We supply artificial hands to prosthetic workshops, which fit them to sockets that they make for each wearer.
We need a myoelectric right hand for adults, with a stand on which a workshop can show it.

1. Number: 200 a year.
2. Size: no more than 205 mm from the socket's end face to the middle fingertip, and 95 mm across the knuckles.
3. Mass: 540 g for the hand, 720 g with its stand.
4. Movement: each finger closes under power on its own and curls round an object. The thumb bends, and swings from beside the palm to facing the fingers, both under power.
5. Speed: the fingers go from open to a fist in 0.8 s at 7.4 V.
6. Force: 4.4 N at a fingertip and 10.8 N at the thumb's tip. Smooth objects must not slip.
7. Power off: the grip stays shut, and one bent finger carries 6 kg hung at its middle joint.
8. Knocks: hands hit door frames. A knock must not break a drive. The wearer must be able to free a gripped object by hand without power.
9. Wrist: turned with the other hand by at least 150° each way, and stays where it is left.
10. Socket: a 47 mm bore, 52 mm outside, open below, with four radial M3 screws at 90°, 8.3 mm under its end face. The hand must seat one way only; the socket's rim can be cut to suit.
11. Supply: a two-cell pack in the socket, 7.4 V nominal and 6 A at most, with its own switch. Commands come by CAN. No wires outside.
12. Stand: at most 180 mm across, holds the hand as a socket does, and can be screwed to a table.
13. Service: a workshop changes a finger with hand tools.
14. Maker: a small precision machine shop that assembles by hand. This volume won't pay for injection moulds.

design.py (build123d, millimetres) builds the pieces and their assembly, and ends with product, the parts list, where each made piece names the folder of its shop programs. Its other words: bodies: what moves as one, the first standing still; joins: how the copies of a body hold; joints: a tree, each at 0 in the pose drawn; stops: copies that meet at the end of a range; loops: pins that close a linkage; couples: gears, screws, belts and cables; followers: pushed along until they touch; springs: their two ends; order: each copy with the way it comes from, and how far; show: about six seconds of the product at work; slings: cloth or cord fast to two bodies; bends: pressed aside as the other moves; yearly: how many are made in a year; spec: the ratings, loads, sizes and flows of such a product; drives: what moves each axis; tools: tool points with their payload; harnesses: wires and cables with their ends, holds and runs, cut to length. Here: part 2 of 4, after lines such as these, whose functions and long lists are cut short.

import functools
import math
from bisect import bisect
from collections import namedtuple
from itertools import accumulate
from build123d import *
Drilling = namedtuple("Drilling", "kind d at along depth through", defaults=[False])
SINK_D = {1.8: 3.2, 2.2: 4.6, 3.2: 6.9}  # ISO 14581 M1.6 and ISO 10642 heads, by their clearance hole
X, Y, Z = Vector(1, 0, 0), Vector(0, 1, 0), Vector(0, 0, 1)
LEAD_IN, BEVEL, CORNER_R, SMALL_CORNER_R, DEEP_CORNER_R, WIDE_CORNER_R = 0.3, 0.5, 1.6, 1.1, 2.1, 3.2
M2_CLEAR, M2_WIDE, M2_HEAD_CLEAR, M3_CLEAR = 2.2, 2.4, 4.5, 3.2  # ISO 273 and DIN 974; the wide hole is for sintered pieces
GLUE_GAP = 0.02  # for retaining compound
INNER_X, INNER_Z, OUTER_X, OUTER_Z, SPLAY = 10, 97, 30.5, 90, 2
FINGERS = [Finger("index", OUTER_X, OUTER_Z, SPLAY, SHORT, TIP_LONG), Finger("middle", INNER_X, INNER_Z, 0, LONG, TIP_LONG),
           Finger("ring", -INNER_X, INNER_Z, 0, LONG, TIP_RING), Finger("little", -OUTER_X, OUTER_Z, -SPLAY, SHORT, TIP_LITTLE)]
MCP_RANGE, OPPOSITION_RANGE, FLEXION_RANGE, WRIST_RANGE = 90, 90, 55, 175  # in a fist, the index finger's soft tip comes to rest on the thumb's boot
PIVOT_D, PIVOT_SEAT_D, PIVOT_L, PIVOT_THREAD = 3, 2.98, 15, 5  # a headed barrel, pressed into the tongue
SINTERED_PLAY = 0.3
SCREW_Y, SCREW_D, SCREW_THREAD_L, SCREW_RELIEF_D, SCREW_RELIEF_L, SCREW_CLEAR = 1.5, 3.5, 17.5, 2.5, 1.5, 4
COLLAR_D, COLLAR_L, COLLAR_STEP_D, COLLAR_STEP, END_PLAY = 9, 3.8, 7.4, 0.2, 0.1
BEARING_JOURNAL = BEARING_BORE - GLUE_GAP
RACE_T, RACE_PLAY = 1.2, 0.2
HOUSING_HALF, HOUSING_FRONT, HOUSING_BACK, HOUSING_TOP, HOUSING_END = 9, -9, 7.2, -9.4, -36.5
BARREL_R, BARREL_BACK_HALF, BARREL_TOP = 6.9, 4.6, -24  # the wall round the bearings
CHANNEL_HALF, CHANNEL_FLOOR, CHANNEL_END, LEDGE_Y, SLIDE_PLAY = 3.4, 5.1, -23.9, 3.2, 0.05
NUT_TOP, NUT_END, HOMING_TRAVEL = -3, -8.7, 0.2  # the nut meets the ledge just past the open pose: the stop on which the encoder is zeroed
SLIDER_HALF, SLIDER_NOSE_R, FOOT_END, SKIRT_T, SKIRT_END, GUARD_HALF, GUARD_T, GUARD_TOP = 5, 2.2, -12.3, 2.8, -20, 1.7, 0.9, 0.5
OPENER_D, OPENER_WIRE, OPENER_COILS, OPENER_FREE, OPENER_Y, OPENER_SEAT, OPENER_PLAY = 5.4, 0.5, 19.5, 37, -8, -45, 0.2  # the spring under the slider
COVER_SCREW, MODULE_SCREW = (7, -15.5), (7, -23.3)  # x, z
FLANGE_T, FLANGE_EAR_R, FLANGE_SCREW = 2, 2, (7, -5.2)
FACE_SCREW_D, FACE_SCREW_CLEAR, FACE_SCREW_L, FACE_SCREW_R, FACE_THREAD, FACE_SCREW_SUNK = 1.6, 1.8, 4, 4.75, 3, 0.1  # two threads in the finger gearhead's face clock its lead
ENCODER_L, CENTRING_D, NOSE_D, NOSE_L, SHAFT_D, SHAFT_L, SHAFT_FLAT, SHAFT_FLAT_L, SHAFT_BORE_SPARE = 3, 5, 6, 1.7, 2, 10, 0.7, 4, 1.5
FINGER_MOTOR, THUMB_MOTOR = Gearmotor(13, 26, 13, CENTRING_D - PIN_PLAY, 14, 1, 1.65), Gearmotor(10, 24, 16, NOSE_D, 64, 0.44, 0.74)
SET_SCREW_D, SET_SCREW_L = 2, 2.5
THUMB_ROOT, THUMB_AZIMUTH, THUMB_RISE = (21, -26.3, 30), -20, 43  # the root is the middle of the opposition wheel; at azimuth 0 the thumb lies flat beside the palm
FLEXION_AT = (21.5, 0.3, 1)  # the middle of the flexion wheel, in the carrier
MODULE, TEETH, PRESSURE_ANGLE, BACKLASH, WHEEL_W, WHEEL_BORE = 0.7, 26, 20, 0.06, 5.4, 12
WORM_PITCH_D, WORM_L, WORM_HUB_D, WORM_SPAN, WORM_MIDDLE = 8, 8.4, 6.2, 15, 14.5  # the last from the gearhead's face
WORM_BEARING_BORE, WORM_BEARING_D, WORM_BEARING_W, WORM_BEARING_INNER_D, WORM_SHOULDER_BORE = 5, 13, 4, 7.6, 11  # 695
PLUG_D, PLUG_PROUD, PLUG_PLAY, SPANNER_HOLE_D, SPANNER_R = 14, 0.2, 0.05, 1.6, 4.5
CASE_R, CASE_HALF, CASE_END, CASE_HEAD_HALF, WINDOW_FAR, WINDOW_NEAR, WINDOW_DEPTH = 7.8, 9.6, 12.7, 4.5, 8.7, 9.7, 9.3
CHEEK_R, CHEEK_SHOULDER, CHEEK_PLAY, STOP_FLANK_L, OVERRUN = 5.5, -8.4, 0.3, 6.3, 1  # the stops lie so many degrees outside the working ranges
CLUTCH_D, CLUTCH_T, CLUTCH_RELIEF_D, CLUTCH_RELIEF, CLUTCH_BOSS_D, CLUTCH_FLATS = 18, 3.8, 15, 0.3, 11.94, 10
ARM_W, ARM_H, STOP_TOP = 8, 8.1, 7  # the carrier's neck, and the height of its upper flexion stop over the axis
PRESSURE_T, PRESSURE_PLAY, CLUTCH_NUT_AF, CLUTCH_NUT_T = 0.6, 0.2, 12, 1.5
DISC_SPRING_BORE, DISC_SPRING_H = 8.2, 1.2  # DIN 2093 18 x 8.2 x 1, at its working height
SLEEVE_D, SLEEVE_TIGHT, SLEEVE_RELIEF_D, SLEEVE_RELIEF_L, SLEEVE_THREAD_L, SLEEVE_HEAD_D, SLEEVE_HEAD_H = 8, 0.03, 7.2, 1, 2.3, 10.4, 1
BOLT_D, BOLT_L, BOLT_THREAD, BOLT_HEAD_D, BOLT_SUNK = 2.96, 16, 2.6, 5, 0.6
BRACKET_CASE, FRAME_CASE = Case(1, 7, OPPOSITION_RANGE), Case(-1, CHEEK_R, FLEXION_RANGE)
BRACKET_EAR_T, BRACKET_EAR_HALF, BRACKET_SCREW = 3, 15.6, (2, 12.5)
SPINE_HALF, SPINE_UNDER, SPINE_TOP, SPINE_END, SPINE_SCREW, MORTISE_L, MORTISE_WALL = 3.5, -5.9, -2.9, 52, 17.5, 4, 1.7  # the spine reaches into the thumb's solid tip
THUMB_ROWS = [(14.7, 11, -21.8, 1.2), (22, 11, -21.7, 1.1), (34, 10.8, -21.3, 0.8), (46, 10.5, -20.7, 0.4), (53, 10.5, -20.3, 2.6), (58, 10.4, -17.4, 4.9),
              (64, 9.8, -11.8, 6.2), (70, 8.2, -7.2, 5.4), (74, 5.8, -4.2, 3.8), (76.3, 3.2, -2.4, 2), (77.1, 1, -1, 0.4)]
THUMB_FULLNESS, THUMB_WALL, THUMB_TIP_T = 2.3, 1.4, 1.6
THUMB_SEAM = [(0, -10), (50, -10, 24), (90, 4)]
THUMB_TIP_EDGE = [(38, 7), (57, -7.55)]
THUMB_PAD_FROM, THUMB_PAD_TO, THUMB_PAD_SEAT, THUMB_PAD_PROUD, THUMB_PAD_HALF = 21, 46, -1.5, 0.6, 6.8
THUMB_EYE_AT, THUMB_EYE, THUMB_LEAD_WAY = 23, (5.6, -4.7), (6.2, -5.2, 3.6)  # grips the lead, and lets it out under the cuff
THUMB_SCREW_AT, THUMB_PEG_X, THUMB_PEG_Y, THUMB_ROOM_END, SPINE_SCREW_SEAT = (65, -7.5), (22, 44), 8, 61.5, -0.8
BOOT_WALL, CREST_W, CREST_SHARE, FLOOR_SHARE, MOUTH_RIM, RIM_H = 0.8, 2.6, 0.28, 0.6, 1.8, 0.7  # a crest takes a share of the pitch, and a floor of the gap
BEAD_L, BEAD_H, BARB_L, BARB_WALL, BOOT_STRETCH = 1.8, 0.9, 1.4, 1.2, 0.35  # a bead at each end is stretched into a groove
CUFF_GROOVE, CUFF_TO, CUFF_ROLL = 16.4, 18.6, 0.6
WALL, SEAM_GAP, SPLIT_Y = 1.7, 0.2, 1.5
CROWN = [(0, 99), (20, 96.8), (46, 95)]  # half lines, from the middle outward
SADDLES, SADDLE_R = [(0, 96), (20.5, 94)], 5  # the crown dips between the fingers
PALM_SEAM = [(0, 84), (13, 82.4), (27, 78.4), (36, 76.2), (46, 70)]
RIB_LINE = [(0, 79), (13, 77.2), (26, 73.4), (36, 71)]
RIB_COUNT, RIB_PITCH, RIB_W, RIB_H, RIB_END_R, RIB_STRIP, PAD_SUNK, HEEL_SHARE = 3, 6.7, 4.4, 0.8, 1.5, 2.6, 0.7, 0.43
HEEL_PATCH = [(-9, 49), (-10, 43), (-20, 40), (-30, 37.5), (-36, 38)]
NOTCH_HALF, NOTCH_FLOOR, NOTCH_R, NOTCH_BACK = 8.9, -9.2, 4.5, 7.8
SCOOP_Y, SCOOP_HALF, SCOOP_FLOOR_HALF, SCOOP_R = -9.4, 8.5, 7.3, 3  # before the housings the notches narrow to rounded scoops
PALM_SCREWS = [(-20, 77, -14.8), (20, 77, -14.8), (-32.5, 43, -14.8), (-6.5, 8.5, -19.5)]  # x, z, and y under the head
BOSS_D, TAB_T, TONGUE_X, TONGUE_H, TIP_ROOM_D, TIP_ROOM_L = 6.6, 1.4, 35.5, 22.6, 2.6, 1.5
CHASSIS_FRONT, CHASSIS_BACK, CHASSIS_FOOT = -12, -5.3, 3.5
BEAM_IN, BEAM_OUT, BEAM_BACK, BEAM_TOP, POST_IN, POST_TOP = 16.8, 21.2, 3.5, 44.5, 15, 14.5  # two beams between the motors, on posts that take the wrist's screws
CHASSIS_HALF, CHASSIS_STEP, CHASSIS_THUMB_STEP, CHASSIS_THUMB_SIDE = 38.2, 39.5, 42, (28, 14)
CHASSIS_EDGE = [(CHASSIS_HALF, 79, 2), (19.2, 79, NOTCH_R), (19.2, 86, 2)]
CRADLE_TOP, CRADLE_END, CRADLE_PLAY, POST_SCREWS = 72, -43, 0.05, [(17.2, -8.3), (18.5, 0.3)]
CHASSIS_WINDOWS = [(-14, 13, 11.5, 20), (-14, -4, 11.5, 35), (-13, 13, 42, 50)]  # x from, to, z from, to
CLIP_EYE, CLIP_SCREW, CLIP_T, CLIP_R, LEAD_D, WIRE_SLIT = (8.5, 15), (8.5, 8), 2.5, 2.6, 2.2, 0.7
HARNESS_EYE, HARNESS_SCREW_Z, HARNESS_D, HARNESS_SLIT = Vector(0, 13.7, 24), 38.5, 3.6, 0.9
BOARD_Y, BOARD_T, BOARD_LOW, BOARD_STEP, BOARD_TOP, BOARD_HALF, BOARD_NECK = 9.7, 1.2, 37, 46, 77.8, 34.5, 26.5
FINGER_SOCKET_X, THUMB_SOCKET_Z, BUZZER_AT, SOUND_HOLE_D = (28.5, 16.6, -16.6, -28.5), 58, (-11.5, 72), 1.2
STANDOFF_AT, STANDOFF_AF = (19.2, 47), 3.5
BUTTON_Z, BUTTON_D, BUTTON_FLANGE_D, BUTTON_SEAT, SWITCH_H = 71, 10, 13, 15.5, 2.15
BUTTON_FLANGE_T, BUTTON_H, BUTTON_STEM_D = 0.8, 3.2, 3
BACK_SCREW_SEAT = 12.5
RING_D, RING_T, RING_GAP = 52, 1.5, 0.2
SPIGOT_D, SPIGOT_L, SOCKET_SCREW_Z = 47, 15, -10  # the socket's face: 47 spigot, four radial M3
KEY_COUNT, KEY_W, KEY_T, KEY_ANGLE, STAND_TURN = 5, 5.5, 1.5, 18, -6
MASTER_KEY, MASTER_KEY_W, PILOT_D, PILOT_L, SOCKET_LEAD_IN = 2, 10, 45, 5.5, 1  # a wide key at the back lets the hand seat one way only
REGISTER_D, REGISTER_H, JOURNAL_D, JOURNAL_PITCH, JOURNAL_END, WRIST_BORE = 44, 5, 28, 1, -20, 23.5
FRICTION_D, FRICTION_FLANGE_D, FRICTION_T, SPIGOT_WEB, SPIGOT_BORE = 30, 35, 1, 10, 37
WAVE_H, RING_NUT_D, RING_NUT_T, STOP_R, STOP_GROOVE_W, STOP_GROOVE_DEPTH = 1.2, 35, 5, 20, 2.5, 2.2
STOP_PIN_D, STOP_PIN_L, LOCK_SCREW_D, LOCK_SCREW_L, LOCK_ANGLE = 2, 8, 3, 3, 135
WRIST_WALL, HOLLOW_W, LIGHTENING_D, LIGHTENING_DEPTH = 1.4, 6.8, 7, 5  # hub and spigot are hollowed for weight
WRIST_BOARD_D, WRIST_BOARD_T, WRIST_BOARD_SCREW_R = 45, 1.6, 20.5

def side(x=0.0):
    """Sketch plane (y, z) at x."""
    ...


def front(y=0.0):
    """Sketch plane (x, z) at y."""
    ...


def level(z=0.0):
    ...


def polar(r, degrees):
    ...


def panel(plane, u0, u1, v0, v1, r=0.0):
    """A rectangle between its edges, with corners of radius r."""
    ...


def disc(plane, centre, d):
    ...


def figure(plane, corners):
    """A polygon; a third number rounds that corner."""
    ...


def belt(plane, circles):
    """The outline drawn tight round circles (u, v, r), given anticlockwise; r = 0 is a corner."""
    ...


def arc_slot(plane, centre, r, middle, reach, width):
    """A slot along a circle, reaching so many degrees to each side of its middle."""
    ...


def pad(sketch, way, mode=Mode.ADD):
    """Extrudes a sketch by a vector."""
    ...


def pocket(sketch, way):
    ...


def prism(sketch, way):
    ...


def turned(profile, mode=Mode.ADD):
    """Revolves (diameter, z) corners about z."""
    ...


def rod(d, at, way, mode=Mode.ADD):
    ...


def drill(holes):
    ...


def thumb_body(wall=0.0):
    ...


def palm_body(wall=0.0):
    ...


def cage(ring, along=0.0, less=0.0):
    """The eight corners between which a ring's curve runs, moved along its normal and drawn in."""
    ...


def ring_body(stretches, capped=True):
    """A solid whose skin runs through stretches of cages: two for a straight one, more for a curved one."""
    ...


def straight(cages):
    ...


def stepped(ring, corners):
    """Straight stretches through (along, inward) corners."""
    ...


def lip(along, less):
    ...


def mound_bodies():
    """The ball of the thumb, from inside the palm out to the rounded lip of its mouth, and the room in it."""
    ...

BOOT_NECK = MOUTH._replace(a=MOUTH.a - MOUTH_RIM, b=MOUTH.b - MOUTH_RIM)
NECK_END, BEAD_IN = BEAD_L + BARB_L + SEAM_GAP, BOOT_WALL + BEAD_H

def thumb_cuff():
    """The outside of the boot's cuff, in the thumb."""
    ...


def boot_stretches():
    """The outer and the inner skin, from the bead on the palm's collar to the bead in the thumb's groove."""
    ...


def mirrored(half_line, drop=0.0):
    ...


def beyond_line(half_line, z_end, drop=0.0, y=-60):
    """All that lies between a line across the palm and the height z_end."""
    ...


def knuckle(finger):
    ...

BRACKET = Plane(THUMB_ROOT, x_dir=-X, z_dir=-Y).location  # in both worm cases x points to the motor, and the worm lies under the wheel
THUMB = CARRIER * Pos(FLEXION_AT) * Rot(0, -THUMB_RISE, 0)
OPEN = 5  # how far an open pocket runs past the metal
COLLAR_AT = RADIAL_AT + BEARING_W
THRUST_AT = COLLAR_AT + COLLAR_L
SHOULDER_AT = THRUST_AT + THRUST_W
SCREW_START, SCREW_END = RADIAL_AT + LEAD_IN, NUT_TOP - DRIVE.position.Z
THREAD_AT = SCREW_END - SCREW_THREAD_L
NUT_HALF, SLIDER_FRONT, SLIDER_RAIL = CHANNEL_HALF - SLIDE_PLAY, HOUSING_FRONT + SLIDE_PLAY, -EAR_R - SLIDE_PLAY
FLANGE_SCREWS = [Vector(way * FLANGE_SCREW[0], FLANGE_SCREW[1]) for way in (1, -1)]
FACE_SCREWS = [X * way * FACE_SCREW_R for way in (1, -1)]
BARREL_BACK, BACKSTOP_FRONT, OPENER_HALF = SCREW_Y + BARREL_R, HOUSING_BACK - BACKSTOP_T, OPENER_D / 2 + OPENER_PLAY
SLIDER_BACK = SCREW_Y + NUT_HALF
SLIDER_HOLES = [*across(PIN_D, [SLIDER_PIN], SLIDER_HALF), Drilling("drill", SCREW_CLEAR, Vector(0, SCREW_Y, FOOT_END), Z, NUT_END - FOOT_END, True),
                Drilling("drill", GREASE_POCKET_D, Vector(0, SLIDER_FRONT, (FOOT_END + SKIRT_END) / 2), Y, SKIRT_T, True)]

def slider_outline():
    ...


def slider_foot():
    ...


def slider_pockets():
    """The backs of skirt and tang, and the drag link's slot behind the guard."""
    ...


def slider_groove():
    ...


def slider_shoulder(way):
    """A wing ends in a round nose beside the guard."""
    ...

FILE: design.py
def make_slider():
    with BuildPart() as part:
        pad(slider_outline(), Y * (SLIDER_RAIL - SLIDER_FRONT))
        for sketch in slider_pockets():
            pocket(sketch, Y * 2 * OPEN)
        pad(slider_foot(), Y * (SLIDER_BACK - SLIDER_RAIL))
        for way in (1, -1):
            pocket(slider_shoulder(way), X * way * OPEN)
        pocket(slider_groove(), -Y * OPEN)
        drill(SLIDER_HOLES)
    return part.part


NUT_THREAD = Drilling("tap", SCREW_D, Vector(0, SCREW_Y, NUT_END), Z, NUT_TOP - NUT_END, True)


def nut_outline():
    return figure(front(SCREW_Y - NUT_HALF), [(-NUT_HALF, NUT_END, LEAD_IN), (NUT_HALF, NUT_END, LEAD_IN), (NUT_HALF, NUT_TOP, CORNER_R), (-NUT_HALF, NUT_TOP, CORNER_R)])


def make_drive_nut():
    with BuildPart() as part:
        pad(nut_outline(), Y * 2 * NUT_HALF)
        drill([NUT_THREAD])
    return part.part


def set_screw_hole(hub_d, z):
    return Drilling("tap", SET_SCREW_D, Vector(hub_d / 2, 0, z), -X, hub_d / 2, True)


LEAD_SCREW_CROSS = set_screw_hole(COLLAR_D, (COLLAR_AT + COLLAR_STEP + THRUST_AT) / 2)
SCREW_NOSE = [(SCREW_D - 2 * LEAD_IN, SCREW_END), (SCREW_D, SCREW_END - LEAD_IN)]
SCREW_SHANK = [(SCREW_D, SHOULDER_AT - BEVEL), (BEARING_JOURNAL, THRUST_AT + 2 * RACE_T), (BEARING_JOURNAL, THRUST_AT), (COLLAR_D, THRUST_AT)]
SCREW_TAIL = [(BEARING_JOURNAL - 2 * LEAD_IN, SCREW_START), (BEARING_JOURNAL, SCREW_START + LEAD_IN), (BEARING_JOURNAL, COLLAR_AT), (COLLAR_STEP_D, COLLAR_AT), (COLLAR_STEP_D, COLLAR_AT + COLLAR_STEP)]


def make_lead_screw():
    relief = [(SCREW_D, THREAD_AT), (SCREW_RELIEF_D, THREAD_AT), (SCREW_RELIEF_D, THREAD_AT - SCREW_RELIEF_L), (SCREW_D, THREAD_AT - SCREW_RELIEF_L)]
    with BuildPart() as part:
        turned([(0, SCREW_END), *SCREW_NOSE, *relief, *SCREW_SHANK, (COLLAR_D, COLLAR_AT + COLLAR_STEP), *SCREW_TAIL[::-1], (0, SCREW_START)])
        rod(SHAFT_D, Vector(), Z * (SHAFT_L + SHAFT_BORE_SPARE), Mode.SUBTRACT)
        drill([LEAD_SCREW_CROSS])
    return part.part


def make_tube(d, bore, length):
    with BuildPart() as part:
        turned([(bore, 0), (d, 0), (d, length), (bore, length)])
    return part.part


def make_opening_spring():
    return make_tube(OPENER_D, OPENER_D - 2 * OPENER_WIRE, SKIRT_END - OPENER_SEAT)


FLANGE_HOLES = [Drilling("ream", CENTRING_D, Vector(), Z, FLANGE_T, True), *[Drilling("drill", M2_CLEAR, at + Z * FLANGE_T, -Z, FLANGE_T, True) for at in FLANGE_SCREWS],
                *[Drilling("sink", FACE_SCREW_CLEAR, at + Z * FLANGE_T, -Z, FLANGE_T, True) for at in FACE_SCREWS]]


def flange_outline():
    """Notched for the opening spring."""
    x, y = FLANGE_SCREW
    return belt(level(), [(x, y, FLANGE_EAR_R), (0, 0, BARREL_R), (-x, y, FLANGE_EAR_R)]) - disc(level(), (0, OPENER_Y - SCREW_Y), OPENER_D + 1)


def make_motor_flange():
    with BuildPart() as part:
        pad(flange_outline(), Z * FLANGE_T)
        drill(FLANGE_HOLES)
    return part.part


# ======== Thumb drives

WHEEL_R = MODULE * TEETH / 2
CENTRES = WHEEL_R + WORM_PITCH_D / 2
WORM_LEAD, WORM_D, WORM_ROOT_D = math.pi * MODULE, WORM_PITCH_D + 2 * MODULE, WORM_PITCH_D - 2.5 * MODULE
LEAD_ANGLE = math.degrees(math.atan(MODULE / WORM_PITCH_D))  # 5 degrees: it holds without current
WORM_JOURNAL = WORM_BEARING_BORE - GLUE_GAP
WORM_NEAR, WORM_FAR = WORM_MIDDLE - WORM_SPAN / 2, WORM_MIDDLE + WORM_SPAN / 2
WORM_START, WORM_END = WORM_NEAR - WORM_BEARING_W, WORM_FAR + WORM_BEARING_W
WORM_CROSS = set_screw_hole(WORM_HUB_D, (WORM_NEAR + WORM_MIDDLE - WORM_L / 2) / 2)
CASE_FACE, CASE_FLOOR = WORM_MIDDLE - PLUG_PROUD, -CENTRES - CASE_R
WORM_FRAME = Plane((WORM_MIDDLE, 0, -CENTRES), x_dir=Z, z_dir=-X).location


def worm_gap(d):
    return WORM_LEAD / 2 + (d - WORM_PITCH_D) * math.tan(math.radians(PRESSURE_ANGLE))


def make_worm():
    start, end = WORM_MIDDLE - WORM_L / 2, WORM_MIDDLE + WORM_L / 2
    tip, over = WORM_JOURNAL - 2 * LEAD_IN, WORM_D + 0.4
    with BuildPart() as part:
        half = [(0, WORM_START), (tip, WORM_START), (WORM_JOURNAL, WORM_START + LEAD_IN), (WORM_JOURNAL, WORM_NEAR), (WORM_HUB_D, WORM_NEAR), (WORM_HUB_D, start), (WORM_D, start)]
        turned(half + [(d, start + end - z) for d, z in half[::-1]])
        gap = figure(Plane.XZ, [(d / 2, way * worm_gap(d) / 2) for d, way in ((WORM_ROOT_D, -1), (over, -1), (over, 1), (WORM_ROOT_D, 1))])
        one_turn = sweep(gap, Edge.make_helix(WORM_LEAD, WORM_LEAD, WORM_PITCH_D / 2), is_frenet=True, mode=Mode.PRIVATE)
        for k in range(-3, 3):
            add(Pos(0, 0, WORM_MIDDLE + k * WORM_LEAD) * one_turn, mode=Mode.SUBTRACT)
        rod(SHAFT_D, Vector(), Z * (SHAFT_L + SHAFT_BORE_SPARE), Mode.SUBTRACT)
        drill([WORM_CROSS])
    return part.part


def throat_rise(z):
    """How much higher the wheel's root lies at z from its middle, where it wraps the worm."""
    r = WORM_PITCH_D / 2 + 1.25 * MODULE
    return r - math.sqrt(r * r - z * z)


def wheel_teeth(z):
    """The wheel's section at z from its middle: each flank is the involute that rolls on the worm's section there."""
    worm_r, slope, advance = math.hypot(WORM_PITCH_D / 2, z), math.tan(math.radians(PRESSURE_ANGLE)), WORM_LEAD / math.tau
    thick, twist = WORM_LEAD / 2 - BACKLASH + (2 * worm_r - WORM_PITCH_D) * slope, advance * math.asin(z / worm_r) / WHEEL_R
    root, tip, step = WHEEL_R - 1.25 * MODULE + throat_rise(z), WHEEL_R + MODULE, 360 / TEETH
    involute = lambda a: math.tan(a) - a

    def flank(k, way):
        pressure = math.atan((slope * WORM_PITCH_D / 2 - way * advance * z / worm_r) / worm_r)
        half = lambda r: thick / (2 * WHEEL_R) + involute(pressure) - involute(math.acos(min(WHEEL_R * math.cos(pressure) / r, 1)))
        return [polar(r, k * step + math.degrees(twist + way * half(r))) for r in (root, (root + tip) / 2, tip)]

    with BuildSketch(level(z)) as sketch:
        with BuildLine():
            for k in range(TEETH):
                rising, falling = flank(k, -1), flank(k, 1)
                ThreePointArc(*rising)
                ThreePointArc(rising[-1], polar(tip, k * step + math.degrees(twist)), falling[-1])
                ThreePointArc(*falling[::-1])
                Line(falling[0], flank(k + 1, -1)[0])
        make_face()
    return sketch.sketch


def make_worm_wheel():
    """Its teeth are throated and bear across their width. Both sides are sunk within a rim, on which the clutch grips."""
    with BuildPart() as part:
        loft([wheel_teeth(WHEEL_W * k / 4) for k in range(-2, 3)])
        for way in (Z, -Z):
            drill([Drilling("flat", CLUTCH_RELIEF_D, way * WHEEL_W / 2, -way, CLUTCH_RELIEF)])
        Hole(WHEEL_BORE / 2)
    return part.part


PLUG_T = WORM_START - PLUG_PLAY
PLUG_HOLES = [Drilling("drill", SPANNER_HOLE_D, X * way * SPANNER_R, Z, PLUG_T, True) for way in (1, -1)]


def make_motor_plug():
    """Carries the gearmotor, and is screwed in until the worm's bearings keep a trace of end play."""
    with BuildPart() as part:
        turned([(NOSE_D, 0), (PLUG_D, 0), (PLUG_D, PLUG_T - LEAD_IN), (PLUG_D - 2 * LEAD_IN, PLUG_T), (WORM_SHOULDER_BORE, PLUG_T), (WORM_SHOULDER_BORE, PLUG_T - BEVEL), (NOSE_D, PLUG_T - BEVEL)])
        drill(PLUG_HOLES)
    return part.part


# Slip clutch, along a wheel's axis: a nut on the sleeve sets the disc spring, which squeezes the wheel's rims between the carrier and a washer keyed to it.
CLUTCH_FACE, DISC_SPRING_AT = -WHEEL_W / 2, WHEEL_W / 2 + PRESSURE_T
CLUTCH_BACK, CLUTCH_BOSS_TOP, CLUTCH_NUT_AT = CLUTCH_FACE - CLUTCH_T, DISC_SPRING_AT - SLIDE_PLAY, DISC_SPRING_AT + DISC_SPRING_H
SLEEVE_END = CLUTCH_NUT_AT + CLUTCH_NUT_T + END_PLAY
SLEEVE_THREAD_AT = SLEEVE_END - SLEEVE_THREAD_L
FORK_LOW, FORK_HIGH = CLUTCH_BACK - SLIDE_PLAY, SLEEVE_END + SLIDE_PLAY
SLEEVE_NOSE = [(SLEEVE_D - 2 * LEAD_IN, SLEEVE_END), (SLEEVE_D, SLEEVE_END - LEAD_IN)]
SLEEVE_SEAT = [(SLEEVE_D, SLEEVE_THREAD_AT - SLEEVE_RELIEF_L), (SLEEVE_D + SLEEVE_TIGHT, SLEEVE_THREAD_AT - 2 * SLEEVE_RELIEF_L),
               (SLEEVE_D + SLEEVE_TIGHT, CLUTCH_BACK + SLEEVE_HEAD_H), (SLEEVE_HEAD_D, CLUTCH_BACK + SLEEVE_HEAD_H)]


def make_clutch_sleeve():
    """Pressed into the carrier from behind; it turns on the shoulder bolt, and its ends run on the cheeks."""
    relief = [(SLEEVE_D, SLEEVE_THREAD_AT), (SLEEVE_RELIEF_D, SLEEVE_THREAD_AT), (SLEEVE_RELIEF_D, SLEEVE_THREAD_AT - SLEEVE_RELIEF_L)]
    with BuildPart() as part:
        turned([(PIVOT_D, SLEEVE_END), *SLEEVE_NOSE, *relief, *SLEEVE_SEAT, (SLEEVE_HEAD_D, CLUTCH_BACK), (PIVOT_D, CLUTCH_BACK)])
    return part.part


def pressure_outline():
    with BuildSketch() as sketch:
        Circle(CLUTCH_D / 2)
        with BuildSketch(mode=Mode.SUBTRACT):
            Circle((WHEEL_BORE + PRESSURE_PLAY) / 2)
            Rectangle(CLUTCH_D, CLUTCH_FLATS + PRESSURE_PLAY, mode=Mode.INTERSECT)
    return sketch.sketch


def make_pressure_washer():
    with BuildPart() as part:
        pad(pressure_outline(), Z * PRESSURE_T)
    return part.part


CLUTCH_NUT_THREAD = Drilling("tap", SLEEVE_D, Z * CLUTCH_NUT_T, -Z, CLUTCH_NUT_T, True)


def clutch_nut_outline():
    with BuildSketch() as sketch:
        RegularPolygon(CLUTCH_NUT_AF / 2, 6, major_radius=False)
        fillet(sketch.vertices(), BEVEL)
    return sketch.sketch


def make_clutch_nut():
    with BuildPart() as part:
        pad(clutch_nut_outline(), Z * CLUTCH_NUT_T)
        drill([CLUTCH_NUT_THREAD])
    return part.part


def wheel_frame(case):
    return Plane((0, 0, 0), x_dir=-Z, z_dir=-Y * case.way).location


def case_barrel(x):
    return disc(side(x), (0, -CENTRES), 2 * CASE_R)


def case_window(case):
    return panel(level(-WINDOW_DEPTH), -WINDOW_FAR, WINDOW_NEAR, -case.way * FORK_LOW, -case.way * FORK_HIGH, DEEP_CORNER_R)


def case_holes(case):
    face, cheek, inward = Vector(CASE_FACE, 0, -CENTRES), Y * case.way * CASE_HALF, -Y * case.way
    seat = cheek + inward * BOLT_SUNK
    return [Drilling("drill", WORM_SHOULDER_BORE, face, -X, CASE_FACE + CASE_END, True), Drilling("bore", WORM_BEARING_D, face, -X, WORM_END - PLUG_PROUD), Drilling("tap", PLUG_D, face, -X, WORM_START),
            Drilling("flat", BOLT_HEAD_D + 0.2, cheek, inward, BOLT_SUNK), Drilling("ream", PIVOT_D, seat, inward, CASE_HALF - BOLT_SUNK + FORK_LOW, True),
            Drilling("flat", PIVOT_D, seat, inward, BOLT_L), Drilling("tap", 2, -cheek, -inward, BOLT_THREAD, True)]


def cheek_outline(case, y):
    """A cheek's straight sides are the joint's stops."""
    edge = [(case.half, CASE_FLOOR - 1), *[(case.half, CHEEK_SHOULDER), (CHEEK_R, CHEEK_SHOULDER, SMALL_CORNER_R)] * (case.half > CHEEK_R), (CHEEK_R, 0)]
    return figure(front(y), edge + [(-c[0], *c[1:]) for c in edge[::-1]]) + disc(front(y), (0, 0), 2 * CHEEK_R)


def worm_case(case, section, head):
    """A barrel for the worm and two cheeks for the wheel; section and head are its outlines at the wheel and at the motor."""
    half, wide = case.half, BRACKET_EAR_HALF
    with BuildPart() as part:
        pad(section, X * 2 * half)
        pad(cheek_outline(case, -wide), Y * 2 * wide, Mode.INTERSECT)
        pad(case_barrel(-half), -X * (CASE_END - half))
        pad(head, X * (CASE_FACE - half))
        pocket(case_window(case), Z * 2 * CASE_HALF)
        drill(case_holes(case))
    return part.part


BRACKET_SEAT = THUMB_ROOT[1] - CHASSIS_FRONT
BRACKET_HOLES = [Drilling("drill", M3_CLEAR, Vector(BRACKET_SCREW[0], way * BRACKET_SCREW[1], BRACKET_SEAT + BRACKET_EAR_T), -Z, BRACKET_EAR_T, True) for way in (1, -1)]


def bracket_section():
    """Its back is a pilot in the chassis' window, and its ears lie on the chassis."""
    ear = BRACKET_SEAT + BRACKET_EAR_T
    half = [(CASE_R, CASE_FLOOR), (CASE_R, BRACKET_SEAT), (BRACKET_EAR_HALF, BRACKET_SEAT), (BRACKET_EAR_HALF, ear), (CASE_HALF, ear), (CASE_HALF, CHEEK_R)]
    return figure(side(-BRACKET_CASE.half), half + [(-y, z) for y, z in half[::-1]])


def make_thumb_bracket():
    with BuildPart() as part:
        add(worm_case(BRACKET_CASE, bracket_section(), case_barrel(BRACKET_CASE.half)))
        drill(BRACKET_HOLES)
    return part.part


SPINE_HOLE = Drilling("tap", 2, Vector(SPINE_SCREW, 0, SPINE_TOP), -Z, SPINE_TOP - SPINE_UNDER, True)


def frame_section():
    return belt(side(-CHEEK_R), [(0, -CENTRES, CASE_R), (CASE_HALF, CHEEK_SHOULDER, 0), (CASE_HALF, CHEEK_R, 0), (-CASE_HALF, CHEEK_R, 0), (-CASE_HALF, CHEEK_SHOULDER, 0)])


def frame_head():
    return belt(side(CHEEK_R), [(0, -CENTRES, CASE_R), (CASE_HEAD_HALF, SPINE_TOP, 0), (-CASE_HEAD_HALF, SPINE_TOP, 0)])


def frame_spine(x=CASE_FACE, play=0.0):
    return panel(side(x), -SPINE_HALF - play, SPINE_HALF + play, SPINE_UNDER - play, SPINE_TOP)


def make_thumb_frame():
    with BuildPart() as part:
        add(worm_case(FRAME_CASE, frame_section(), frame_head()))
        pad(frame_spine(), X * (SPINE_END - CASE_FACE))
        drill([SPINE_HOLE])
    return part.part


CASES = [(BRACKET, BRACKET_CASE), (THUMB, FRAME_CASE)]
Clutch = namedtuple("Clutch", "plane cheek travel")  # in the carrier: a wheel's middle plane, and the angle in it at which the case's cheek begins its travel
CLUTCHES = [Clutch(Plane.XY, 90, OPPOSITION_RANGE), Clutch(Plane(FLEXION_AT, x_dir=X, z_dir=Y), 90 - THUMB_RISE - FLEXION_RANGE, FLEXION_RANGE)]
ARM_BACK, ARM_UNDER, ARM_END = FLEXION_AT[1] + CLUTCH_FACE, CLUTCH_FACE - ARM_H, FLEXION_AT[0] + CLUTCH_D / 2
ARM_FRONT = ARM_BACK - ARM_W
CARRIER_HOLES = [hole for plane, *_ in CLUTCHES for hole in (
    Drilling("ream", SLEEVE_D, plane.offset(CLUTCH_BOSS_TOP).origin, -plane.z_dir, CLUTCH_BOSS_TOP - CLUTCH_BACK, True),
    Drilling("flat", SLEEVE_HEAD_D + 2 * LEAD_IN, plane.offset(CLUTCH_BACK).origin, plane.z_dir, SLEEVE_HEAD_H),
    Drilling("lead", SLEEVE_D, plane.offset(CLUTCH_BACK + SLEEVE_HEAD_H).origin, plane.z_dir, SLEEVE_HEAD_H))]


def carrier_plan(z):
    r, end = CLUTCH_D / 2, ARM_END + LEAD_IN
    with BuildSketch(level(z)) as sketch:
        add(belt(level(), [(0, 0, r), (r, ARM_FRONT, 0)]))
        add(figure(level(), [(0, ARM_BACK), (r, ARM_FRONT), (end, ARM_FRONT), (end, ARM_BACK)]))
        fillet(sketch.vertices().sort_by_distance((r, ARM_BACK, 0))[0], DEEP_CORNER_R)
    return sketch.sketch


def carrier_side(y):
    """The neck's underside rises to the flexion plate, clear of the open thumb's worm barrel."""
    (x, _, z), r = FLEXION_AT, CLUTCH_D / 2
    under = polar(r, math.degrees(math.atan2(ARM_UNDER - z, r - x) + math.acos(r / math.hypot(ARM_UNDER - z, r - x))))
    with BuildSketch(front(y)) as sketch:
        with BuildLine():
            plate = ThreePointArc((x + under[0], z + under[1]), (x, z + r), (x - math.sqrt(r * r - (z - CLUTCH_FACE) ** 2), CLUTCH_FACE))
            Polyline(plate @ 1, (-r - LEAD_IN, CLUTCH_FACE), (-r - LEAD_IN, ARM_UNDER), (r, ARM_UNDER), plate @ 0)
        make_face()
        fillet(sketch.vertices().sort_by_distance(plate @ 1)[0], DEEP_CORNER_R)
    return sketch.sketch


def cheek_fan(clutch):
    """The room in which a case's cheek swings behind the clutch plate; its two flanks stop the joint, and the encoder is zeroed there at each start."""
    flank = lambda angle, way, along: Vector(polar(CHEEK_R, angle + way * 90)) + Vector(polar(along, angle))
    first, last = ([flank(angle + way * OVERRUN, way, along) for along in (0, STOP_FLANK_L)] for angle, way in ((clutch.cheek, -1), (clutch.cheek + clutch.travel, 1)))
    mouth = [p.normalized() * (CLUTCH_D / 2 + OPEN) for p in (first[1], first[1] + last[1], last[1])]
    corners = [*[(p.X, p.Y) for p in first], *[(p.X, p.Y, DEEP_CORNER_R) for p in mouth], *[(p.X, p.Y) for p in last[::-1]]]
    floor = clutch.plane.offset(CLUTCH_BACK)
    return figure(floor, corners) + disc(floor, (0, 0), 2 * (CHEEK_R + CHEEK_PLAY))


def clutch_boss(clutch):
    return disc(clutch.plane.offset(CLUTCH_FACE), (0, 0), CLUTCH_BOSS_D)


def clutch_flats(clutch):
    """They key the pressure washer."""
    floor, half = clutch.plane.offset(WHEEL_W / 2 - CLUTCH_RELIEF), CLUTCH_FLATS / 2
    return [panel(floor, -WHEEL_BORE / 2, WHEEL_BORE / 2, way * half, way * (half + OPEN), DEEP_CORNER_R) for way in (1, -1)]


def stop_relief():
    """The upper flexion stop is cut down, to lie under the boot's folds."""
    x, y, z = FLEXION_AT
    return panel(front(y + CLUTCH_BACK), x - CLUTCH_D / 2, x + CLUTCH_D / 2, z + STOP_TOP, z + STOP_TOP + OPEN, DEEP_CORNER_R)


def make_thumb_carrier():
    """Two clutch plates, square to each other, on a solid neck; each has a boss on which its wheel turns when it slips."""
    with BuildPart() as part:
        pad(carrier_plan(-CLUTCH_D), Z * 2 * CLUTCH_D)
        pad(carrier_side(-CLUTCH_D), Y * 2 * CLUTCH_D, Mode.INTERSECT)
        for clutch in CLUTCHES:
            pad(clutch_boss(clutch), clutch.plane.z_dir * (CLUTCH_BOSS_TOP - CLUTCH_FACE))
            for flat in clutch_flats(clutch):
                pocket(flat, clutch.plane.z_dir * OPEN)
            pocket(cheek_fan(clutch), -clutch.plane.z_dir * OPEN)
        pocket(stop_relief(), -Y * OPEN)
        drill(CARRIER_HOLES)
    return part.part


# ======== Thumb skin

FAR = 60  # beyond any cover


def thumb_side(line, way, shift=0.0):
    """All of the thumb's space on the pad side (1) or back (-1) of a line."""
    line = [(s, n + shift, *r) for s, n, *r in line]
    return prism(figure(front(-FAR / 2), [*line, (line[-1][0], way * FAR), (line[0][0], way * FAR)]), Y * FAR)


def thumb_tip_zone():
    return thumb_side([*THUMB_TIP_EDGE, THUMB_SEAM[-1]], 1)


def thumb_pad_zone():
    return prism(panel(level(THUMB_PAD_SEAT), THUMB_PAD_FROM, THUMB_PAD_TO, -THUMB_PAD_HALF, THUMB_PAD_HALF, 2), Z * OPEN)


def thumb_rooms():
    """The hollows for motor and lead, under a flat roof that carries the pad: a narrow one under the cuff's groove, and the main one."""
    roofed = lambda start: prism(panel(level(THUMB_PAD_SEAT - 1), start, THUMB_ROOM_END, -FAR / 2, FAR / 2), -Z * FAR)
    throat = ring_body(stepped(thumb_cuff(), [(s, BEAD_IN + THUMB_WALL) for s in (CASE_FACE, THUMB_PAD_FROM)]))
    return [throat & roofed(0), thumb_body(THUMB_WALL) & roofed(CUFF_TO + THUMB_WALL)]


def cuff_groove():
    floor, end = BEAD_IN - BOOT_STRETCH, CUFF_TO + SEAM_GAP
    return ring_body(stepped(thumb_cuff(), [(CUFF_GROOVE, 0), (end, 0), (end, floor), (CUFF_GROOVE, floor), (CUFF_GROOVE, 0)]), capped=False)


THUMB_PEGS = [Vector(s, way * THUMB_PEG_Y, THUMB_SEAM[0][1]) for s in THUMB_PEG_X for way in (1, -1)]
THUMB_SCREW = Vector(THUMB_SCREW_AT[0], 0, THUMB_SCREW_AT[1])
PEG_D, PEG_L, PEG_BOSS_D, PEG_SLOT_W, PEG_SLIDE = 1.6, 2, 3.8, 2.1, 0.4


def peg_slot(peg, width):
    """The pegs line the shells up sideways; lengthwise the screw alone places them."""
    return belt(level(peg.Z), [(peg.X + way * PEG_SLIDE, peg.Y, width / 2) for way in (1, -1)])

def make_thumb_inner_shell():
    with BuildPart() as part:
        add(thumb_body())
        add(thumb_tip_zone() - thumb_body(THUMB_TIP_T), mode=Mode.SUBTRACT)
        throat, room = thumb_rooms()
        add(throat, mode=Mode.SUBTRACT)
        add(room - thumb_side([(s - 2, n - 1) for s, n in THUMB_TIP_EDGE] + [THUMB_SEAM[-1]], 1), mode=Mode.SUBTRACT)
        pocket(disc(side(), THUMB_LEAD_WAY[:2], THUMB_LEAD_WAY[2]), X * THUMB_PAD_FROM)
        pad(panel(level(SPINE_TOP), THUMB_ROWS[0][0], SPINE_END, -SPINE_HALF, SPINE_HALF), Z * (THUMB_PAD_SEAT - SPINE_TOP - 0.5))
        mortise, half = SPINE_END - MORTISE_L, SPINE_HALF + 1.3  # takes the spine's tip, so that one screw under the cuff holds the shell
        pad(panel(side(mortise), -half, half, SPINE_UNDER - MORTISE_WALL, THUMB_PAD_SEAT - 0.8), X * MORTISE_L)
        pocket(frame_spine(THUMB_PAD_TO, SINTERED_PLAY / 2), X * (SPINE_END + BEVEL - THUMB_PAD_TO))
        (y, z), plane = THUMB_EYE, side(THUMB_EYE_AT)
        pad(panel(plane, y - 2, y + 2, z - 2.2, THUMB_PAD_SEAT - 0.8), X * CLIP_T)
        pocket(disc(plane, THUMB_EYE, LEAD_D) + panel(plane, y - WIRE_SLIT / 2, y + WIRE_SLIT / 2, z - 2.5, z), X * CLIP_T)
        for peg in THUMB_PEGS:
            pad(peg_slot(peg, PEG_BOSS_D), Z * (PEG_L + 1))
        add(thumb_side(THUMB_SEAM, -1, SEAM_GAP / 4), mode=Mode.SUBTRACT)
        add(thumb_pad_zone(), mode=Mode.SUBTRACT)
        add(cuff_groove(), mode=Mode.SUBTRACT)
        drill([Drilling("sink", M2_CLEAR, Vector(SPINE_SCREW, 0, SPINE_SCREW_SEAT), -Z, OPEN)])
        rod(SINK_D[M2_CLEAR], Vector(SPINE_SCREW, 0, SPINE_SCREW_SEAT), Z * OPEN, Mode.SUBTRACT)
        for peg in THUMB_PEGS:
            pocket(peg_slot(peg, PEG_SLOT_W), Z * (PEG_L + SINTERED_PLAY))
        rod(1.6, THUMB_SCREW, Z * 8.6, Mode.SUBTRACT)  # pilot of a 2 x 8 tapping screw
    return part.part


def make_thumb_outer_shell():
    with BuildPart() as part:
        add(thumb_body())
        for room in thumb_rooms():
            add(room, mode=Mode.SUBTRACT)
        add(thumb_side(THUMB_SEAM, 1), mode=Mode.SUBTRACT)
        add(cuff_groove(), mode=Mode.SUBTRACT)
        for peg in THUMB_PEGS:
            rod(PEG_BOSS_D, peg, -Z * (PEG_L + 1))
            rod(PEG_D, peg, Z * PEG_L)
        drill([Drilling("drill", M2_WIDE, THUMB_SCREW, Z, 2 * OPEN), Drilling("drill", M2_HEAD_CLEAR, THUMB_SCREW, -Z, 2 * OPEN)])
    return part.part


def make_thumb_tip():
    with BuildPart() as part:
        add(thumb_body())
        add(thumb_tip_zone(), mode=Mode.INTERSECT)
        add(thumb_body(THUMB_TIP_T), mode=Mode.SUBTRACT)
    return part.part


def make_thumb_pad():
    with BuildPart() as part:
        add(thumb_body(-THUMB_PAD_PROUD))
        add(thumb_pad_zone(), mode=Mode.INTERSECT)
    return part.part


def make_thumb_boot():
    outer, inner = boot_stretches()
    with BuildPart() as part:
        add(ring_body([*outer, *inner, [outer[0][0], inner[0][0]], [outer[-1][-1], inner[-1][-1]]], capped=False))
    return part.part


# ======== Palm

def module_screw(finger, spot, inward):
    """Where a knuckle housing's screw stands (x, z), on the side toward or away from the hand's middle."""
    p = (knuckle(finger) * Pos(-math.copysign(spot[0], finger.x) * inward, 0, spot[1])).position
    return p.X, p.Z


MODULE_SCREWS = [module_screw(f, MODULE_SCREW, inward) for f in FINGERS for inward in (1, -1)]
BOARD_SCREWS = [module_screw(f, COVER_SCREW, 1) for f in (FINGERS[0], FINGERS[3])]
BACK_SCREWS = [module_screw(f, COVER_SCREW, -1) for f in FINGERS[1:3]]
STANDOFFS = [(way * STANDOFF_AT[0], STANDOFF_AT[1]) for way in (1, -1)]
FOOT_SCREWS = [(way * x, y) for way in (1, -1) for x, y in POST_SCREWS]
BRACKET_SCREWS = [(BRACKET * Pos(hole.at)).position for hole in BRACKET_HOLES]
CHASSIS_T = BEAM_BACK - CHASSIS_FRONT
CHASSIS_HOLES = [*[Drilling("tap", 2, Vector(x, HOUSING_FRONT, z), -Y, HOUSING_FRONT - CHASSIS_FRONT, True) for x, z, *_ in MODULE_SCREWS + PALM_SCREWS[:2]],
                 *[Drilling("tap", 2, Vector(x, CHASSIS_FRONT, z), Y, CHASSIS_BACK - CHASSIS_FRONT, True) for x, z, *_ in PALM_SCREWS[2:] + STANDOFFS + [CLIP_SCREW, (0, HARNESS_SCREW_Z)]],
                 *[Drilling("tap", 3, at + Y * BRACKET_EAR_T, Y, 6) for at in BRACKET_SCREWS],
                 *[Drilling("tap", 3, Vector(x, y, CHASSIS_FOOT), Z, 8) for x, y in FOOT_SCREWS]]


def chassis_outline():
    x, z = CHASSIS_THUMB_SIDE
    right = [(BEAM_OUT, CHASSIS_FOOT), (BEAM_OUT, z, WIDE_CORNER_R), (x, z, 2), (x, CHASSIS_THUMB_STEP, WIDE_CORNER_R), (CHASSIS_HALF, CHASSIS_THUMB_STEP, 2), *CHASSIS_EDGE]
    left = [(BEAM_OUT, CHASSIS_FOOT), (BEAM_OUT, CHASSIS_STEP, OPEN), (CHASSIS_HALF, CHASSIS_STEP, 2), *CHASSIS_EDGE]
    return figure(front(CHASSIS_FRONT), right + [(-c[0], *c[1:]) for c in left[::-1]])


def chassis_field():
    """All that is sunk round the two beams."""
    edge, floor, low = CHASSIS_HALF + OPEN, front(CHASSIS_BACK), CHASSIS_FOOT - OPEN
    return [panel(floor, *edges, WIDE_CORNER_R) for edges in ((-edge, edge, BEAM_TOP, INNER_Z), (-BEAM_IN, BEAM_IN, POST_TOP, BEAM_TOP + OPEN), (-POST_IN, POST_IN, low, POST_TOP + OPEN),
                                                              (BEAM_OUT, edge, low, BEAM_TOP + OPEN), (-edge, -BEAM_OUT, CHASSIS_STEP - 2 * OPEN, BEAM_TOP + OPEN))]


def chassis_cradles():
    """The two outer ones are open to the edge."""
    half, floor = HOUSING_HALF + CRADLE_PLAY, front(HOUSING_FRONT)
    return [*[knuckle(f) * panel(floor, -half - OPEN * (f.splay < 0), half + OPEN * (f.splay > 0), CRADLE_END, HOUSING_TOP + OPEN, WIDE_CORNER_R) for f in FINGERS],
            panel(floor, -OUTER_X, OUTER_X, CRADLE_TOP, INNER_Z + HOUSING_TOP + OPEN, WIDE_CORNER_R)]


def chassis_grooves():
    """Each opening spring lies in a groove, and stands on the flat wall of a cross slot at its end."""
    floor, wide = front(OPENER_Y - OPENER_HALF), OPENER_HALF + CORNER_R
    edge = [(wide, OPENER_SEAT, CORNER_R), (wide, OPENER_SEAT + 3.6, CORNER_R), (OPENER_HALF, OPENER_SEAT + 6, CORNER_R), (OPENER_HALF, HOUSING_TOP + 2, CORNER_R)]
    return [knuckle(f) * figure(floor, edge + [(-x, z, r) for x, z, r in edge[::-1]]) for f in FINGERS]


def chassis_windows():
    return [panel(front(CHASSIS_FRONT), *edges, WIDE_CORNER_R) for edges in CHASSIS_WINDOWS]


def chassis_seats():
    """The thumb bracket's window and the opposition motor's trough, which the beams bridge."""
    (x, y, z), edge, case, motor = THUMB_ROOT, CHASSIS_HALF, CASE_R + CRADLE_PLAY, THUMB_MOTOR.d / 2 + LEAD_IN
    return [panel(front(y - CASE_FLOOR + LEAD_IN), x - WORM_MIDDLE - WIDE_CORNER_R, edge, z - case, z + case, WIDE_CORNER_R),
            panel(front(y + CENTRES + motor), -edge, x, z - motor, z + motor, WIDE_CORNER_R)]


def make_chassis():
    with BuildPart() as part:
        pad(chassis_outline(), Y * CHASSIS_T)
        for sketch in chassis_field() + chassis_cradles() + chassis_grooves() + chassis_windows():
            pocket(sketch, Y * CHASSIS_T)
        for sketch in chassis_seats():
            pocket(sketch, -Y * CHASSIS_T)
        drill(CHASSIS_HOLES)
    return part.part


def make_cable_clip():
    with BuildPart() as part:
        pad(belt(front(CHASSIS_BACK), [(*CLIP_SCREW, CLIP_R), (*CLIP_EYE, CLIP_R)]), Y * CLIP_T)
        for spot, d in ((CLIP_SCREW, M2_WIDE), (CLIP_EYE, LEAD_D)):
            pocket(disc(front(CHASSIS_BACK), spot, d), Y * CLIP_T)
        pocket(panel(front(CHASSIS_BACK), CLIP_EYE[0] - WIRE_SLIT / 2, CLIP_EYE[0] + WIRE_SLIT / 2, CLIP_EYE[1], CLIP_EYE[1] + OPEN), Y * CLIP_T)  # the wires go in one by one
    return part.part


def make_harness_clip():
    """An arm between the middle motors, whose eye keeps the wrist's twist off the board's plug."""
    _, y, z = HARNESS_EYE
    half, foot, top = HARNESS_D / 2 + 1.4, CHASSIS_BACK + CLIP_T, HARNESS_SCREW_Z + CLIP_R
    with BuildPart() as part:
        pad(figure(side(-half), [(CHASSIS_BACK, z, 2), (y + half, z), (y + half, z + CLIP_T), (foot, z + CLIP_T, OPEN), (foot, top), (CHASSIS_BACK, top)]), X * 2 * half)
        rod(HARNESS_D, HARNESS_EYE, Z * CLIP_T, Mode.SUBTRACT)
        pocket(panel(level(z), -HARNESS_SLIT / 2, HARNESS_SLIT / 2, y, y + OPEN), Z * CLIP_T)
        rod(M2_WIDE, Vector(0, CHASSIS_BACK, HARNESS_SCREW_Z), Y * CLIP_T, Mode.SUBTRACT)
    return part.part


def pad_field():
    """Three ribs with free ends and the patch on the heel, joined by a strip along the hand's edge."""
    edge = RIB_LINE[-1][0]
    with BuildLine(mode=Mode.PRIVATE):
        line = Spline(mirrored(RIB_LINE))
    from_strip = line.trim(RIB_STRIP / line.length, 1)
    lines = [Pos(0, -k * RIB_PITCH - drop) * (from_strip if k or drop else line) for k in range(RIB_COUNT) for drop in (0, RIB_W)]
    lines.append(Pos(0, -RIB_COUNT * RIB_PITCH) * line.trim(RIB_STRIP / line.length, HEEL_SHARE))
    with BuildSketch(front(-FAR)) as sketch:
        with BuildLine():
            add(lines)
            for k, (upper, lower) in enumerate(zip(lines, lines[1:])):
                if k % 2:
                    SagittaArc(upper @ 0, lower @ 0, -0.4 * (RIB_PITCH - RIB_W))
                else:
                    Line(upper @ 1, lower @ 1)
            Spline(lines[-1] @ 1, *HEEL_PATCH[:2])
            Spline(HEEL_PATCH[1:])
            Line(HEEL_PATCH[-1], line @ 0)
        make_face()
        for corner, r in (*[(rib @ 1, RIB_END_R) for rib in lines[:-1]], (line @ 0, RIB_END_R), (lines[-1] @ 1, BEVEL), (HEEL_PATCH[1], BEVEL), (HEEL_PATCH[-1], 2 * RIB_END_R)):
            fillet(sketch.vertices().sort_by_distance(Vector(corner))[0], r)
    return prism(sketch.sketch, Y * (FAR + CHASSIS_FRONT))


def pad_relief():
    """The face of the palm pad, solid behind."""
    with BuildPart() as part:
        add(pad_field())
        add(palm_body(-RIB_H), mode=Mode.INTERSECT)
        x, z, _ = PALM_SCREWS[2]
        rod(M2_HEAD_CLEAR, Vector(x, 0, z), -Y * FAR, Mode.SUBTRACT)
    return part.part


def make_palm_pad():
    with BuildPart() as part:
        add(pad_relief())
        add(palm_body(PAD_SUNK), mode=Mode.SUBTRACT)
    return part.part


COLLAR_BORE = BEAD_IN - BOOT_STRETCH + BARB_WALL  # inward from the boot's neck


def boot_collar():
    """Within the mouth's lip, the barbed collar over which the boot's bead is stretched."""
    crest, groove, end, floor = BOOT_WALL - BOOT_STRETCH, BEAD_IN - BOOT_STRETCH, BEAD_L + BARB_L, -2 * SEAM_GAP
    barb = [(floor, 0), (floor, groove), (BEAD_L, groove), (BEAD_L, crest), (BEAD_L + BEVEL, crest), (end, groove), (end, COLLAR_BORE), (-WALL, COLLAR_BORE), (-WALL, -MOUTH_RIM / 3)]
    root = [lip(along, MOUTH_RIM / 2) for along in (floor, -1.6 * WALL)]
    return ring_body(straight([root[0], *[cage(BOOT_NECK, *corner) for corner in barb], *root[::-1]]), capped=False)


@functools.cache
def palm_skin():
    """The whole hollow palm, from which its three covers are cut."""
    with BuildPart() as part:
        add(palm_body())
        scoop = [(SCOOP_FLOOR_HALF, NOTCH_FLOOR + LEAD_IN, SCOOP_R), (SCOOP_HALF, 0, FAR / 2), (SCOOP_HALF, FAR / 2)]
        for finger in FINGERS:
            pocket(knuckle(finger) * figure(front(), scoop + [(-c[0], *c[1:]) for c in scoop[::-1]]), -Y * FAR / 2)
        mound, room = mound_bodies()
        add(mound)
        pocket(beyond_line(CROWN, 2 * FAR), Y * 2 * FAR)
        for centre in mirrored(SADDLES, -SADDLE_R):
            pocket(disc(front(-FAR / 2), centre, 2 * SADDLE_R), Y * FAR)
        inner, outer, step = INNER_Z + NOTCH_FLOOR - WALL, OUTER_Z + NOTCH_FLOOR - WALL, INNER_X + HOUSING_HALF + 0.5
        ceiling = [(FAR, -OPEN), (FAR, outer), (step, outer, NOTCH_R - 0.3), (step, inner)]
        add(palm_body(WALL) & prism(figure(front(-FAR), ceiling + [(-c[0], *c[1:]) for c in ceiling[::-1]]), Y * 2 * FAR), mode=Mode.SUBTRACT)
        add(room, mode=Mode.SUBTRACT)
        add(boot_collar())
        pocket(panel(front(CHASSIS_FRONT - SEAM_GAP), BEAM_OUT, CHASSIS_HALF + SINTERED_PLAY, CHASSIS_THUMB_STEP - SINTERED_PLAY, FAR, 2), Y * OPEN)
        _, y, z = THUMB_ROOT
        pocket(panel(front(y), BEAM_OUT, TONGUE_X, z - CASE_HALF, z + CASE_HALF), -Y * y)  # room for the thumb bracket's barrel, and to pass the flexion wheel
        rod(REGISTER_D + 2 * SEAM_GAP, Vector(), Z * (REGISTER_H + SEAM_GAP), Mode.SUBTRACT)
        for finger in FINGERS:
            pocket(knuckle(finger) * panel(front(NOTCH_BACK), -NOTCH_HALF, NOTCH_HALF, NOTCH_FLOOR, FAR / 2, CORNER_R), Y * (SCOOP_Y - NOTCH_BACK))
            pocket(knuckle(finger) * panel(front(NOTCH_BACK), -HOUSING_HALF - 0.3, HOUSING_HALF + 0.3, HOUSING_TOP - OPEN, HOUSING_TOP + WALL), Y * (HOUSING_FRONT - 0.3 - NOTCH_BACK))
    return part.part


def back_zone(gap):
    """The back cover's share: all behind the split, and a tongue that closes the boot's mouth."""
    z = THUMB_ROOT[2]
    tongue = panel(front(2 * SPLIT_Y), TONGUE_X - gap, FAR, z - TONGUE_H / 2 - gap, z + TONGUE_H / 2 + gap)
    return prism(panel(front(SPLIT_Y - gap), -FAR, FAR, -OPEN, 2 * FAR), Y * FAR) + prism(tongue, -Y * FAR / 2)


def boss(x, z, y, way):
    """A screw boss from y out into the wall."""
    return Solid.make_cylinder(BOSS_D / 2, FAR / 2, Plane((x, y, z), z_dir=way)) & palm_body(WALL - 0.5)


def counterbored(x, z, seat, way):
    return [Drilling("drill", M2_WIDE, Vector(x, seat, z), -way, 2 * OPEN), Drilling("drill", M2_HEAD_CLEAR, Vector(x, seat, z), way, 2 * OPEN)]


def make_palm_shell():
    with BuildPart() as part:
        add(palm_skin())
        add(back_zone(SEAM_GAP), mode=Mode.SUBTRACT)
        for x, z in MODULE_SCREWS:  # room for their tips
            rod(TIP_ROOM_D, Vector(x, CHASSIS_FRONT, z), -Y * TIP_ROOM_L, Mode.SUBTRACT)
        for x, z, _ in PALM_SCREWS:
            add(boss(x, z, CHASSIS_FRONT, -Y))
        for x, z, _ in PALM_SCREWS[:2]:
            pocket(panel(front(CHASSIS_FRONT - TAB_T), x - BOSS_D, x + BOSS_D, z - BOSS_D, z + BOSS_D), Y * OPEN)
        pocket(beyond_line(PALM_SEAM, 2 * FAR, SEAM_GAP), Y * 2 * FAR)
        add(pad_field() - palm_body(PAD_SUNK), mode=Mode.SUBTRACT)
        for x, z, seat in PALM_SCREWS:
            drill(counterbored(x, z, seat, -Y))
    return part.part


def make_knuckle_cover():
    with BuildPart() as part:
        add(palm_skin())
        add(back_zone(SEAM_GAP), mode=Mode.SUBTRACT)
        pocket(beyond_line(PALM_SEAM, -FAR), Y * 2 * FAR)
        for x, z, _ in PALM_SCREWS[:2]:  # tabs under the palm shell's upper screws
            pad(belt(front(CHASSIS_FRONT), [(x, z, BOSS_D / 2 - 0.5), (x, z + BOSS_D - 1, 1.5)]), -Y * TAB_T)
            rod(M2_WIDE, Vector(x, CHASSIS_FRONT, z), -Y * TAB_T, Mode.SUBTRACT)
    return part.part


def make_back_cover():
    with BuildPart() as part:
        add(palm_skin())
        add(back_zone(0), mode=Mode.INTERSECT)
        for spots, y in ((BACK_SCREWS, HOUSING_BACK), (STANDOFFS, BOARD_Y + BOARD_T)):
            for x, z in spots:
                add(boss(x, z, y, Y))
                drill(counterbored(x, z, BACK_SCREW_SEAT, Y))
        rod(BUTTON_FLANGE_D + 1, Vector(0, BUTTON_SEAT, BUTTON_Z), Y * 1.5)
        rod(BUTTON_D + 2 * SEAM_GAP, Vector(0, BUTTON_SEAT, BUTTON_Z), Y * OPEN, Mode.SUBTRACT)
        with BuildSketch(front(BACK_SCREW_SEAT)) as sound_holes:
            with Locations(BUZZER_AT), PolarLocations(1.5 * SOUND_HOLE_D, 5):
                Circle(SOUND_HOLE_D / 2)
        pocket(sound_holes.sketch, Y * 2 * OPEN)
    return part.part


def make_mode_button():
    stem = BOARD_Y + BOARD_T + SWITCH_H + SEAM_GAP - BUTTON_SEAT
    with BuildPart() as part:
        turned([(0, stem), (BUTTON_STEM_D, stem), (BUTTON_STEM_D + 0.4, BUTTON_H - 1.2), (BUTTON_D - 2.4, BUTTON_H - 1.2), (BUTTON_D - 2, -BUTTON_FLANGE_T), (BUTTON_FLANGE_D, -BUTTON_FLANGE_T),
                (BUTTON_FLANGE_D, 0), (BUTTON_D, 0), (BUTTON_D - 0.2, BUTTON_H, 0.8), (0, BUTTON_H)])
    return part.part


# The control board lies on its own x, y with the parts up; in the hand, its x runs toward the little finger.
BOARD = Plane((0, BOARD_Y, 0), x_dir=-X, z_dir=Y).location
BOARD_EDGE = [(BOARD_HALF, BOARD_LOW, 1), (BOARD_HALF, BOARD_STEP, 1), (BOARD_NECK, BOARD_STEP + 2, 1), (BOARD_NECK, BOARD_TOP, 2)]


def make_control_board():
    with BuildPart() as part:
        pad(figure(level(), BOARD_EDGE + [(-x, y, r) for x, y, r in BOARD_EDGE[::-1]]), Z * BOARD_T)
        with Locations(*BOARD_SCREWS, *STANDOFFS):
            Hole(M2_CLEAR / 2)
    return part.part


# ======== Wrist and stand

SPIGOT_TOP = -RING_T - RING_GAP
SPIGOT_END = SPIGOT_TOP - SPIGOT_L - PILOT_L
WEB_TOP = -RING_T - FRICTION_T
WEB_UNDER = WEB_TOP - SPIGOT_WEB
RING_NUT_TOP = WEB_UNDER - FRICTION_T - WAVE_H
JOURNAL_PLAY, JOURNAL_RELIEF, BUSH_TIGHT = 0.08, 1.6, 0.05
STOP_PIN_END = SPIGOT_TOP - STOP_GROOVE_DEPTH + 0.3
HUB_HOLES = [*[Drilling("sink", M3_CLEAR, Vector(x, y, -RING_T), Z, RING_T + CHASSIS_FOOT, True) for x, y in FOOT_SCREWS],
             Drilling("ream", STOP_PIN_D + GLUE_GAP, Vector(0, STOP_R, REGISTER_H), -Z, REGISTER_H + RING_T, True)]


def hub_slot():
    return panel(level(CHASSIS_FOOT), -RING_D / 2, RING_D / 2, CHASSIS_FRONT - CRADLE_PLAY, BEAM_BACK + CRADLE_PLAY, WIDE_CORNER_R)


def hub_hollows():
    return [arc_slot(level(BEVEL), (0, 0), (REGISTER_D - HOLLOW_W) / 2 - WRIST_WALL, middle, reach, HOLLOW_W) for middle, reach in ((-90, 36), (50, 19), (130, 19))]


def make_wrist_hub():
    journal, relief = JOURNAL_D - JOURNAL_PLAY, JOURNAL_D - JOURNAL_RELIEF
    with BuildPart() as part:
        turned([(WRIST_BORE, JOURNAL_END), (JOURNAL_D - 1.4, JOURNAL_END), (journal, JOURNAL_END + 0.7), (journal, RING_NUT_TOP - 0.5), (relief, RING_NUT_TOP - 0.5),
                (relief, RING_NUT_TOP + WAVE_H), (journal, RING_NUT_TOP + WAVE_H), (journal, -RING_T), (RING_D, -RING_T), (RING_D, -LEAD_IN), (RING_D - 2 * LEAD_IN, 0),
                (REGISTER_D, 0), (REGISTER_D, REGISTER_H - LEAD_IN), (REGISTER_D - 2 * LEAD_IN, REGISTER_H), (WRIST_BORE, REGISTER_H)])
        for sketch in (hub_slot(), *hub_hollows()):
            pocket(sketch, Z * REGISTER_H)
        drill(HUB_HOLES)
    return part.part


SOCKET_WAYS = [Vector(polar(1, 90 * k)) for k in range(4)]
WRIST_BOARD_SCREWS = [polar(WRIST_BOARD_SCREW_R, angle) for angle in (45, 225)]
KEY_ANGLES = [KEY_ANGLE - 90 + 360 * k / KEY_COUNT for k in range(KEY_COUNT)]
